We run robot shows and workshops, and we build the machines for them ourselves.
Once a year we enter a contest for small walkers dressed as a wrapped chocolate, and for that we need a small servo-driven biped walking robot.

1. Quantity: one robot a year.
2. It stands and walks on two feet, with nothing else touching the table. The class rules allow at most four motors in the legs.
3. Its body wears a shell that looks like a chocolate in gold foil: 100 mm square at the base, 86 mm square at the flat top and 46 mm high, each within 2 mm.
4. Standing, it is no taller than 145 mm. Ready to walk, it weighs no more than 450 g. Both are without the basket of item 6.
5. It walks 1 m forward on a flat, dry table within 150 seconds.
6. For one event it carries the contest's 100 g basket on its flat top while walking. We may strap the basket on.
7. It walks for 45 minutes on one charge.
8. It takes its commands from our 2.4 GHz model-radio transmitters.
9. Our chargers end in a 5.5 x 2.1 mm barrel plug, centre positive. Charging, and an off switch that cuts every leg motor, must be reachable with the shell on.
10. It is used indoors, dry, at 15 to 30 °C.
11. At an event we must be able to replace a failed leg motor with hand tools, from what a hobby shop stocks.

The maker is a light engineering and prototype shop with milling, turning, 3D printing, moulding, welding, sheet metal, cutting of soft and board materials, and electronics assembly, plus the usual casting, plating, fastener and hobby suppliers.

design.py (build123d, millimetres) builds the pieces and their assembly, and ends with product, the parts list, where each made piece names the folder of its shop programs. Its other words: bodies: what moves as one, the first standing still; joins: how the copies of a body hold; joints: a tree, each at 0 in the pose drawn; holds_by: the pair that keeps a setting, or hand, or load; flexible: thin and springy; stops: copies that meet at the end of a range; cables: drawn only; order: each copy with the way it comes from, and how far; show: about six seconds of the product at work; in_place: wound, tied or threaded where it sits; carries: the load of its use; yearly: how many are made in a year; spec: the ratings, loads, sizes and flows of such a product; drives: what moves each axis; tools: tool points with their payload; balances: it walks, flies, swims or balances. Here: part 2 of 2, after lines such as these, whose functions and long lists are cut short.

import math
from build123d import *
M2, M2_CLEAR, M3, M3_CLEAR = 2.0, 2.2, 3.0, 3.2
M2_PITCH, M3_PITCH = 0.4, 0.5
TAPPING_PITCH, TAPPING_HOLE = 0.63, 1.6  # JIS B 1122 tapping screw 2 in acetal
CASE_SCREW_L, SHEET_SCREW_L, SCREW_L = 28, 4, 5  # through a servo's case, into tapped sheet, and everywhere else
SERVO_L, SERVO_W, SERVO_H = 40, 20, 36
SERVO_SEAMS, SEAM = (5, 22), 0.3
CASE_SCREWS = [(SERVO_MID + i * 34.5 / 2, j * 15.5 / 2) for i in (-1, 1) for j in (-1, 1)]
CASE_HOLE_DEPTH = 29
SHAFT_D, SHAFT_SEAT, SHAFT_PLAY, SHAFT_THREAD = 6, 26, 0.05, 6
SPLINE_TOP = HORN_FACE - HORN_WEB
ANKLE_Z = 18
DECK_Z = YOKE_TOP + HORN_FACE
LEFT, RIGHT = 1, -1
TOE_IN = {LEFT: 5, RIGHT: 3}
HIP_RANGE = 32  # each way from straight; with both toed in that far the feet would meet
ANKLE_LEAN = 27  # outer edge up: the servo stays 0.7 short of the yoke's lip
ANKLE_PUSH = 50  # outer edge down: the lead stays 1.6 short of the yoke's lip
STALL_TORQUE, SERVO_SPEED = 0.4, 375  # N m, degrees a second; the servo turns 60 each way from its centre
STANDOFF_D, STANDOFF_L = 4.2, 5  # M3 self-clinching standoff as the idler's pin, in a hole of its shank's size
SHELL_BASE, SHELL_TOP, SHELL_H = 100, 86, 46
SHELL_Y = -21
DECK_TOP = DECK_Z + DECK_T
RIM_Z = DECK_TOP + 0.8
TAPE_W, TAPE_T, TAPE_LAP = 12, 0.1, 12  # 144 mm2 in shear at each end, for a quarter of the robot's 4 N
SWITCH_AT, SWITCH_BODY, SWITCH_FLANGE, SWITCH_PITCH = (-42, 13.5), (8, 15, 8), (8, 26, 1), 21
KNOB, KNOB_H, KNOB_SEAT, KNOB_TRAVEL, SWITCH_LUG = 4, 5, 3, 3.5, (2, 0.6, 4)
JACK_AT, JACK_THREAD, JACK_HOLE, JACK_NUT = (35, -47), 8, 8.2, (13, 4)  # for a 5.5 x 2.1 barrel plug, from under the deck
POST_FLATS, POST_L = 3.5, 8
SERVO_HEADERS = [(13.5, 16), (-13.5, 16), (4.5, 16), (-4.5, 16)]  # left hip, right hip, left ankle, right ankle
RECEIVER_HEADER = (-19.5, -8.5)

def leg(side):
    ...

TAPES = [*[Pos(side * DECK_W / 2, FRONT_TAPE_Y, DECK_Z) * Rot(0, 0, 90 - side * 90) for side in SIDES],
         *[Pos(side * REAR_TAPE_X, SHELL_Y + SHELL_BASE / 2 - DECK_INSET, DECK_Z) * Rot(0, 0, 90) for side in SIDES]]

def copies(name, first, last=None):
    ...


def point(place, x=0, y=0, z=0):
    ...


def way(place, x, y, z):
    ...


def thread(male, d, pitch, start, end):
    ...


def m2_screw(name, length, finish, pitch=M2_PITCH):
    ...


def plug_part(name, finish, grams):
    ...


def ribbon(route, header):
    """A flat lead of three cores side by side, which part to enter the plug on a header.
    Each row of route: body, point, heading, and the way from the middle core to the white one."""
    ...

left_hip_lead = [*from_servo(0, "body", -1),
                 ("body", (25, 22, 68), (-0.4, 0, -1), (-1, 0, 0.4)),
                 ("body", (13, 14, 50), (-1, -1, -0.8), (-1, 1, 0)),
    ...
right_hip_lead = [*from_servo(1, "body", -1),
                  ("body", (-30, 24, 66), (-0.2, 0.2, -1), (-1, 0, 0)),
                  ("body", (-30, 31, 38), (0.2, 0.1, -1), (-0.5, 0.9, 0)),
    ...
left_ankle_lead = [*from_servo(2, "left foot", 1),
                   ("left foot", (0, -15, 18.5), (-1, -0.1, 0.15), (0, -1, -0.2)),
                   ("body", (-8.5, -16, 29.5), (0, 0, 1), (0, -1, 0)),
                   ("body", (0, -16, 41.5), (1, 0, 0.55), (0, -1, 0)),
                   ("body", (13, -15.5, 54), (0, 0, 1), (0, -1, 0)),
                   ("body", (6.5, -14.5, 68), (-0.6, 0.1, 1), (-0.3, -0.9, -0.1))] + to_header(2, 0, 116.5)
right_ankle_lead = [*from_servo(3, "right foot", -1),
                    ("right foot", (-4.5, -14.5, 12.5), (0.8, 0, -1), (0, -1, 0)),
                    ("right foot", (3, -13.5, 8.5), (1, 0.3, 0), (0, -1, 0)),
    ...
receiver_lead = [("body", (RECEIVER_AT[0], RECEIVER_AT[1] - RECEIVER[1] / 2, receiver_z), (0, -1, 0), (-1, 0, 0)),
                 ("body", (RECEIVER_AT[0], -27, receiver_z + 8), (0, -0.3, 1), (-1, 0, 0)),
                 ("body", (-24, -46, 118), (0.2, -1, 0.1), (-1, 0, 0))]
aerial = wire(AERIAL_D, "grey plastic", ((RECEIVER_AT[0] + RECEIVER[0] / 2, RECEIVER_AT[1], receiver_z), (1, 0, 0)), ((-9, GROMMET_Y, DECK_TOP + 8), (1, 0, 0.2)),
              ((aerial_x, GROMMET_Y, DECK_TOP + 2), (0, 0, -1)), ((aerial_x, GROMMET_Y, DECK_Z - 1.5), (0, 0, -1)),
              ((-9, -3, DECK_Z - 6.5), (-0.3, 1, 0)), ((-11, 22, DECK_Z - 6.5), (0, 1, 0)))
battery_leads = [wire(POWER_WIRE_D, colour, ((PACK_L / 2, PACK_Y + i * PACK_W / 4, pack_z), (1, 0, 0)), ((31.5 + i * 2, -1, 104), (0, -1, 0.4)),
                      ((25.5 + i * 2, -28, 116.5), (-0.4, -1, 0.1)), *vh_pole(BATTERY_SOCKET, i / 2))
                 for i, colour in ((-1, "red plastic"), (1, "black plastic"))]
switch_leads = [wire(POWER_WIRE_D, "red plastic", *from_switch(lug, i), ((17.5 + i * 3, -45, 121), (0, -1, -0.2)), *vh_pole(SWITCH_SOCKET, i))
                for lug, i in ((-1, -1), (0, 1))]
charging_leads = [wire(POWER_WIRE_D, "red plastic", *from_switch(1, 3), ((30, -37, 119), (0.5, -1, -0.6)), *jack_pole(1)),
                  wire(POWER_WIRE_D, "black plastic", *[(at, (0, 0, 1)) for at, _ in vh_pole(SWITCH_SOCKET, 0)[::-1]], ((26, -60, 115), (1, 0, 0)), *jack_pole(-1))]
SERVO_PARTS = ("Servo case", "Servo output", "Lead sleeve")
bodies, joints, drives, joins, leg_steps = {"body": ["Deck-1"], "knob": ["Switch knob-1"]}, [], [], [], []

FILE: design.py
for n, (name, side) in enumerate((("left", LEFT), ("right", RIGHT)), 1):
    a, holder = n + 2, f"{name.title()} ankle holder-1"
    front, rear, plus_x, minus_x = [way(leg(side), *v) for v in ((0, -1, 0), (0, 1, 0), (1, 0, 0), (-1, 0, 0))]
    hip_horn_screws, ankle_horn_screws = copies("Horn screw", 4 * n - 3, 4 * n), copies("Horn screw", 3 * n + 6, 3 * n + 8)
    case_screws, idler_screws = copies("Case screw", 4 * a - 3, 4 * a), copies("Idler screw", 3 * n - 2, 3 * n)
    flange_screws, pads = [copies(part, 4 * n - 3, 4 * n) for part in ("Flange screw", "Sole pad")]
    bodies[f"{name} leg"] = [f"Yoke-{n}", f"Idler-{n}", f"Hip horn-{n}", f"Ankle horn-{n}", *hip_horn_screws, *ankle_horn_screws, *idler_screws,
                             *[f"{part}-{k}" for part in ("Servo output", "Centre screw") for k in (n, a)]]
    bodies[f"{name} foot"] = [f"Foot tray-{n}", holder, f"Servo case-{a}", f"Lead sleeve-{a}", f"Pivot standoff-{n}", f"Pivot washer-{n}",
                              f"Pivot screw-{n}", *case_screws, *flange_screws, *pads]
    joints += [{"name": f"{name} hip", "type": "hinge", "on": "body", "moves": f"{name} leg", "at": point(leg(side), z=DECK_Z - SERVO_H),
                "axis": [0, 0, 1], "range": [side * TOE_IN[side] - HIP_RANGE, side * TOE_IN[side] + HIP_RANGE]},
               {"name": f"{name} ankle", "type": "hinge", "on": f"{name} leg", "moves": f"{name} foot", "at": point(leg(side), z=ANKLE_Z),
                "axis": rear, "range": sorted([-side * ANKLE_LEAN, side * ANKLE_PUSH])}]
    drives += [{"joint": f"{name} {joint}", "by": [f"Servo case-{k}", f"Servo output-{k}"], "rated": STALL_TORQUE / 2, "peak": STALL_TORQUE, "speed": SERVO_SPEED, "brake": False}
               for joint, k in (("hip", n), ("ankle", a))]
    joins += [[f"Pivot standoff-{n}", holder, "press"],  # self-clinched: the sheet flows into the groove under its flush head
              *[[p, f"Foot tray-{n}", "glue"] for p in pads]]  # with a gap-filling rubber adhesive
    leg_steps += [
        {"group": f"{name} yoke", "steps": [
            {"put": [f"Yoke-{n}"]},
            {"put": [f"Hip horn-{n}"], "from": [0, 0, 1], "travel": 10},
            {"put": hip_horn_screws, "from": [0, 0, -1], "travel": 40}]},
        # Each horn goes on with its servo powered: a hip at its centre, an ankle at the pulse for a flat sole, 12 degrees off its centre.
        # Of a horn's four quarter turns one meets the 25 teeth within 1.8 degrees, and the controller stores what is left.
        {"put": [f"@{name} yoke"], "from": [0, 0, -1], "travel": 20},
        {"put": [f"Centre screw-{n}"], "from": [0, 0, -1], "travel": 45},
        {"group": f"{name} ankle", "steps": [
            {"put": [holder]},
            {"put": [f"Pivot standoff-{n}"], "from": rear, "travel": 45},
            {"put": [f"Foot tray-{n}"], "from": [0, 0, -1], "travel": 12},
            {"put": flange_screws[:2], "from": plus_x, "travel": 8},
            {"put": flange_screws[2:], "from": minus_x, "travel": 8},
            {"put": [f"{part}-{a}" for part in SERVO_PARTS], "from": rear, "travel": 45},
            {"put": case_screws, "from": front, "travel": 35},
            {"put": [f"Idler-{n}"], "from": front, "travel": 12},
            {"put": [f"Pivot washer-{n}"], "from": front, "travel": 12},
            {"put": [f"Pivot screw-{n}"], "from": front, "travel": 12},
            {"put": [f"Ankle horn-{n}"], "from": rear, "travel": 12},
            {"put": [f"Centre screw-{a}"], "from": rear, "travel": 12},
            {"put": pads, "from": [0, 0, -1], "travel": 5}]},
        # The horn's collar and the idler's pilot slide up the yoke's slots, until the collar stops on the axis.
        {"put": [f"@{name} ankle"], "from": [0, 0, -1], "travel": 35},
        {"put": ankle_horn_screws, "from": rear, "travel": 35},
        {"put": idler_screws, "from": front, "travel": 35}]

SERVO = f"standard hobby servo {SERVO_L} x {SERVO_W} x {SERVO_H} mm, 4.8 V 1 A, 0.40 N m, 0.16 s/60 deg, brushed motor, 280:1 gears, two ball bearings, potentiometer; lugs cut off"
ALUMINIUM = {"material": "aluminium 5052-H32", "finish": "aluminium"}
HEADER, VH_SOCKET = "Molex KK 254 header 22-27-2031, 4 A", "JST B{}P-VH socket, 10 A"
SWITCH = "slide switch SPDT 6 A, with detent"
HORN = {"bought": "round servo horn 20 mm, 25 teeth, as sold with the servo", "material": "acetal (POM)", "finish": "#cfcbc2 plastic", "grams": 1.2}
LOW_SCREW, SHEET_SCREW = [m2_screw("JCIS 10-70 pan head screw M2x{}, thread lock", length, "chrome") for length in (SCREW_L, SHEET_SCREW_L)]
TAPPING_SCREW = m2_screw("JIS B 1122 pan head tapping screw 2x{}", SCREW_L, "chrome", -TAPPING_PITCH)
CONNECTORS = [*[(f"Lead plug-{k}", f"Pin header-{k}", copies("Header pin", 3 * k - 2, 3 * k)) for k in range(1, 6)],
              ("Battery plug-1", "Battery socket-1", copies("Battery pin", 1, 2)), ("Switch plug-1", "Switch socket-1", copies("Switch pin", 1, 3))]

# Gait. Leaning alone doesn't bring the weight over a sole: the other foot pushes off with its outer toe, which reaches further the more both feet toe in.
# At the end of the push the standing sole is flat, the pushing toe is still down, and the centre of mass lies 4 inside the pads' inner edge
# (3 if the push falls 3 degrees short); on one foot it lies 5 to 10 inside. The soles slip a little, and a step gains about 14.
SWING, GAIT_TOE_IN, GAIT_LEAN = 18, 12, 25
PUSH_SWING, PUSH_TOE_IN, PUSH_LEAN, GAIT_PUSH = 12, 16, 23.5, 48


def pose(swing, toe_in, ankles, seconds):
    hips = {f"{name} hip": swing + side * (TOE_IN[side] - toe_in) for name, side in (("left", LEFT), ("right", RIGHT))}
    return {"move": {**hips, "left ankle": ankles[0], "right ankle": ankles[1]}, "seconds": seconds}


def step(standing, start, end):
    """Push off, lift the free foot, swing it, reach for the floor, and settle."""
    pushing, leaning = [-standing * PUSH_LEAN, -standing * GAIT_PUSH][::standing], [-standing * GAIT_LEAN] * 2
    drawn_in = start * PUSH_SWING / SWING
    return [pose(drawn_in, PUSH_TOE_IN, pushing, 0.6), pose(drawn_in, PUSH_TOE_IN, leaning, 0.15),
            pose(end, GAIT_TOE_IN, leaning, 0.35), pose(end, GAIT_TOE_IN, pushing, 0.15), pose(end, GAIT_TOE_IN, (0, 0), 0.3)]


product = {
    "name": "Tirol-choco four-servo biped walking robot",
    "yearly": 1,
    "pieces": {
        "Deck": {"folder": "deck", **ALUMINIUM},
        "Shell": {"folder": "shell", "material": "card", "finish": "gold"},  # card faced with gold foil, creased, its four flaps glued
        "Roof support": {"folder": "roof_support", **ALUMINIUM},
        "Yoke": {"folder": "yoke", **ALUMINIUM},
        "Left ankle holder": {"folder": "left_ankle_holder", **ALUMINIUM},
        "Right ankle holder": {"folder": "right_ankle_holder", **ALUMINIUM},
        "Foot tray": {"folder": "foot_tray", **ALUMINIUM},
        "Idler": {"folder": "idler", "material": "acetal (POM)", "finish": "white plastic"},
        "Sole pad": {"folder": "sole_pad", "material": "rubber", "finish": "black rubber"},
        "Battery pad": {"folder": "battery_pad", "material": "foam", "finish": "black rubber"},
        "Controller board": {"folder": "controller_board", "material": "FR4", "finish": "green plastic"},
        # The servos come with their leads, sleeves, plugs and horns; their own case screws give way to longer ones.
        "Servo case": {"bought": SERVO, "material": "PA6-GF30", "finish": "black plastic", "grams": 39,
                       "threads": [thread(False, M2, M2_PITCH, (x, y, SERVO_SEAMS[1]), (x, y, CASE_HOLE_DEPTH)) for x, y in CASE_SCREWS]},
        "Servo output": {"bought": SERVO, "material": "brass", "finish": "brass", "grams": 3,
                         "threads": [thread(False, M3, M3_PITCH, (0, 0, SPLINE_TOP), (0, 0, SPLINE_TOP - SHAFT_THREAD))]},
        "Lead sleeve": {"bought": SERVO, "material": "rubber", "finish": "black rubber", "grams": 0.2},
        **{f"{use} horn": HORN for use in ("Hip", "Ankle")},
        "Case screw": m2_screw("JIS B 1111 pan head screw M2x{}, thread lock", CASE_SCREW_L, "blackened steel"),
        **{f"{use} screw": TAPPING_SCREW for use in ("Horn", "Idler")},
        **{f"{use} screw": SHEET_SCREW for use in ("Flange", "Support")},
        **{f"{use} screw": LOW_SCREW for use in ("Switch", "Post", "Board")},
        "Switch nut": {"bought": "ISO4032 M2"},
        "Centre screw": {"bought": f"ISO7045 M3x{SCREW_L}, thread lock"},
        "Pivot screw": {"bought": f"ISO7045 M3x{SCREW_L}, thread lock", "finish": "chrome"},
        "Pivot washer": {"bought": "ISO7089 M3"},
        "Pivot standoff": {"bought": f"STANDOFF M3x{STANDOFF_L}"},
        "Shell tape": {"bought": f"clear double-sided tape {TAPE_W} mm, its liner peeled at the laps only", "material": "PET", "finish": "clear", "flexible": True},
        "Grommet": {"bought": "rubber grommet, 12 mm hole, 9 mm bore", "material": "rubber", "finish": "black rubber", "grams": 0.5},
        "Cable tie": {"bought": "nylon cable tie 2.5 mm", "material": "PA6", "finish": "white plastic", "grams": 0.1},
        "Battery pack": {"bought": "NiMH battery pack 4.8 V 0.8 Ah, four AAA cells", "finish": "#2f7d4a plastic", "grams": 52},
        "Battery strap": {"bought": "hook-and-loop strap 12 mm", "material": "fabric", "finish": "black fabric", "grams": 0.8},
        "Power switch": {"bought": SWITCH, "material": "steel", "finish": "zinc steel", "grams": 2.8},
        "Switch knob": {"bought": SWITCH, "material": "PA6", "finish": "black plastic", "grams": 0.2},
        "Charging socket": {"bought": "JACK 5.5x2.1"},
        "Socket nut": {"bought": f"ISO4035 M{JACK_THREAD}x1"},
        "Receiver": {"bought": "2.4 GHz model radio receiver 4.8 V 30 mA (works from 3.5 to 8.4), PPM output, wire aerial", "finish": "#24407a plastic", "grams": 2},
        "Board post": {"bought": f"hexagon spacer M2x{POST_L}, tapped through", "material": "brass", "finish": "brass",
                       "threads": [thread(False, M2, M2_PITCH, (0, 0, 0), (0, 0, POST_L))]},
        "Pin header": plug_part(HEADER, "white plastic", 0.2),
        "Header pin": {"bought": HEADER, "material": "brass", "finish": "brass"},
        "Lead plug": plug_part("keyed servo plug, 3 poles, 3 A", "black plastic", 0.4),
        "Battery socket": plug_part(VH_SOCKET.format(2), "white plastic", 0.4),
        "Battery pin": {"bought": VH_SOCKET.format(2), "material": "brass", "finish": "zinc steel"},
        "Battery plug": plug_part("JST VHR-2N plug, 10 A", "white plastic", 0.8),
        "Switch socket": plug_part(VH_SOCKET.format(3), "white plastic", 0.6),
        "Switch pin": {"bought": VH_SOCKET.format(3), "material": "brass", "finish": "zinc steel"},
        "Switch plug": plug_part("JST VHR-3N plug, 10 A", "white plastic", 1),
    },
    "bodies": bodies,
    "joints": [*joints, {"name": "power", "type": "slide", "on": "body", "moves": "knob", "at": [*SWITCH_AT, DECK_TOP], "axis": [0, 1, 0],
                         "range": [0, KNOB_TRAVEL], "holds_by": ["Power switch-1", "Switch knob-1"]}],
    "stops": [{"joint": "power", "at": end, "between": ["Switch knob-1", "Power switch-1"]} for end in (0, KNOB_TRAVEL)],
    "drives": drives,
    "joins": joins + [
        *[[tab, held, "glue"] for tab in copies("Shell tape", 1, len(TAPES)) for held in ("Shell-1", "Deck-1")],
        *[[pin, "Controller board-1", "solder"] for _, _, pins in CONNECTORS for pin in pins],
        *[[plug_copy, pin, "press"] for plug_copy, _, pins in CONNECTORS for pin in pins],  # they pull off by hand, and the VH plugs latch
        ["Grommet-1", "Deck-1", "snap"],  # its rubber lips are squeezed through the hole
        ["Receiver-1", "Deck-1", "glue"], ["Battery pad-1", "Deck-1", "glue"],  # by double-sided tape
        ["Battery strap-1", "Battery pack-1", "tie"], ["Battery strap-1", "Deck-1", "tie"]],  # drawn tight and closed by its hooks
    # Rails: VBAT, 4.8 V from the pack through a resettable fuse and the power switch (the stop: it cuts all drives), 4 A at peak;
    # +3V3, 10 mA from the controller's own regulator, for its microcontroller.
    # Each servo (motor, driver and potentiometer in one case, 1 A stalled) takes VBAT, ground and its pulse by its flat lead:
    # left hip J3, right hip J4, left ankle J5, right ankle J6. The receiver, J7, takes VBAT on the same pins, so a plug on the wrong header does no harm.
    # Battery: J1. Switch: J2. Switched off, the pack lies through its fuse on the charging socket (centre plus, from an outside NiMH charger, 0.4 A),
    # so the shell stays on. There are no brakes or fans.
    "cables": [*[core for lead, header in zip((left_hip_lead, right_hip_lead, left_ankle_lead, right_ankle_lead), SERVO_HEADERS) for core in ribbon(lead, header)],
               *ribbon(receiver_lead, RECEIVER_HEADER), aerial, *battery_leads, *switch_leads, *charging_leads],
    "order": [
        {"put": ["Deck-1"]},
        {"put": ["Grommet-1"], "from": [0, 0, 1], "travel": 8},
        {"put": copies("Board post", 1, 4), "from": [0, 0, 1], "travel": 15},
        {"put": copies("Post screw", 1, 4), "from": [0, 0, -1], "travel": 45},
        *[{"put": [f"{part}-{k}" for part in SERVO_PARTS], "from": [0, 0, -1], "travel": 15} for k in (1, 2)],
        {"put": copies("Case screw", 1, 8), "from": [0, 0, 1], "travel": 35},
        {"put": ["Power switch-1", "Switch knob-1"], "from": [0, 0, 1], "travel": 12},
        {"put": copies("Switch screw", 1, 2), "from": [0, 0, -1], "travel": 45},
        {"put": copies("Switch nut", 1, 2), "from": [0, 0, 1], "travel": 15},
        {"put": ["Charging socket-1"], "from": [0, 0, -1], "travel": 20},
        {"put": ["Socket nut-1"], "from": [0, 0, 1], "travel": 20},
        *leg_steps,
        {"group": "controller", "steps": [
            {"put": ["Controller board-1"]},
            *[{"put": [socket, *pins], "from": [0, 0, 1], "travel": 10} for _, socket, pins in CONNECTORS]]},
        {"put": ["@controller"], "from": [0, 0, 1], "travel": 30},
        {"put": copies("Board screw", 1, 4), "from": [0, 0, 1], "travel": 45},
        {"put": ["Receiver-1"], "from": [0, 0, 1], "travel": 30},
        {"put": ["Battery pad-1"], "from": [0, 0, 1], "travel": 50},
        {"put": ["Battery pack-1"], "from": [0, 0, 1], "travel": 50},
        {"put": ["Battery strap-1"], "in_place": "tied"},
        {"put": [plug_copy for plug_copy, _, _ in CONNECTORS], "from": [0, 0, 1], "travel": 30},
        {"put": copies("Cable tie", 1, 2), "in_place": "tied"},
        {"put": ["Roof support-1"], "from": [0, 0, 1], "travel": 50},
        {"put": copies("Support screw", 1, 4), "from": [0, 0, 1], "travel": 50},
        {"group": "shell", "steps": [
            {"put": ["Shell-1"]},
            {"put": copies("Shell tape", 1, len(TAPES)), "from": [0, 0, -1], "travel": 30}]},
        {"put": ["@shell"], "from": [0, 0, 1], "travel": 55}],  # the tabs hang straight until the shell is down
    "balances": True,
    # For one event the contest straps its basket on the roof with rubber bands round shell and deck, or with hook-and-loop tape
    "tools": [{"on": "Shell-1", "at": [0, SHELL_Y, RIM_Z + SHELL_H], "payload_kg": 0.1}],
    "carries": [{"on": ["Shell-1"], "newtons": 1}],
    "show": [pose(0, GAIT_TOE_IN, (0, 0), 0.2), *step(RIGHT, 0, SWING), *step(LEFT, SWING, -SWING), *step(RIGHT, -SWING, SWING), *step(LEFT, SWING, 0),
             {"move": {joint["name"]: 0 for joint in joints}, "seconds": 0.2}],
    "spec": {"grams": 375, "volts": 4.8, "watts": 4, "run_hours": 0.75,
             "loads": [{"joint": joint["name"], "newton_metres": STALL_TORQUE} for joint in joints]},
}
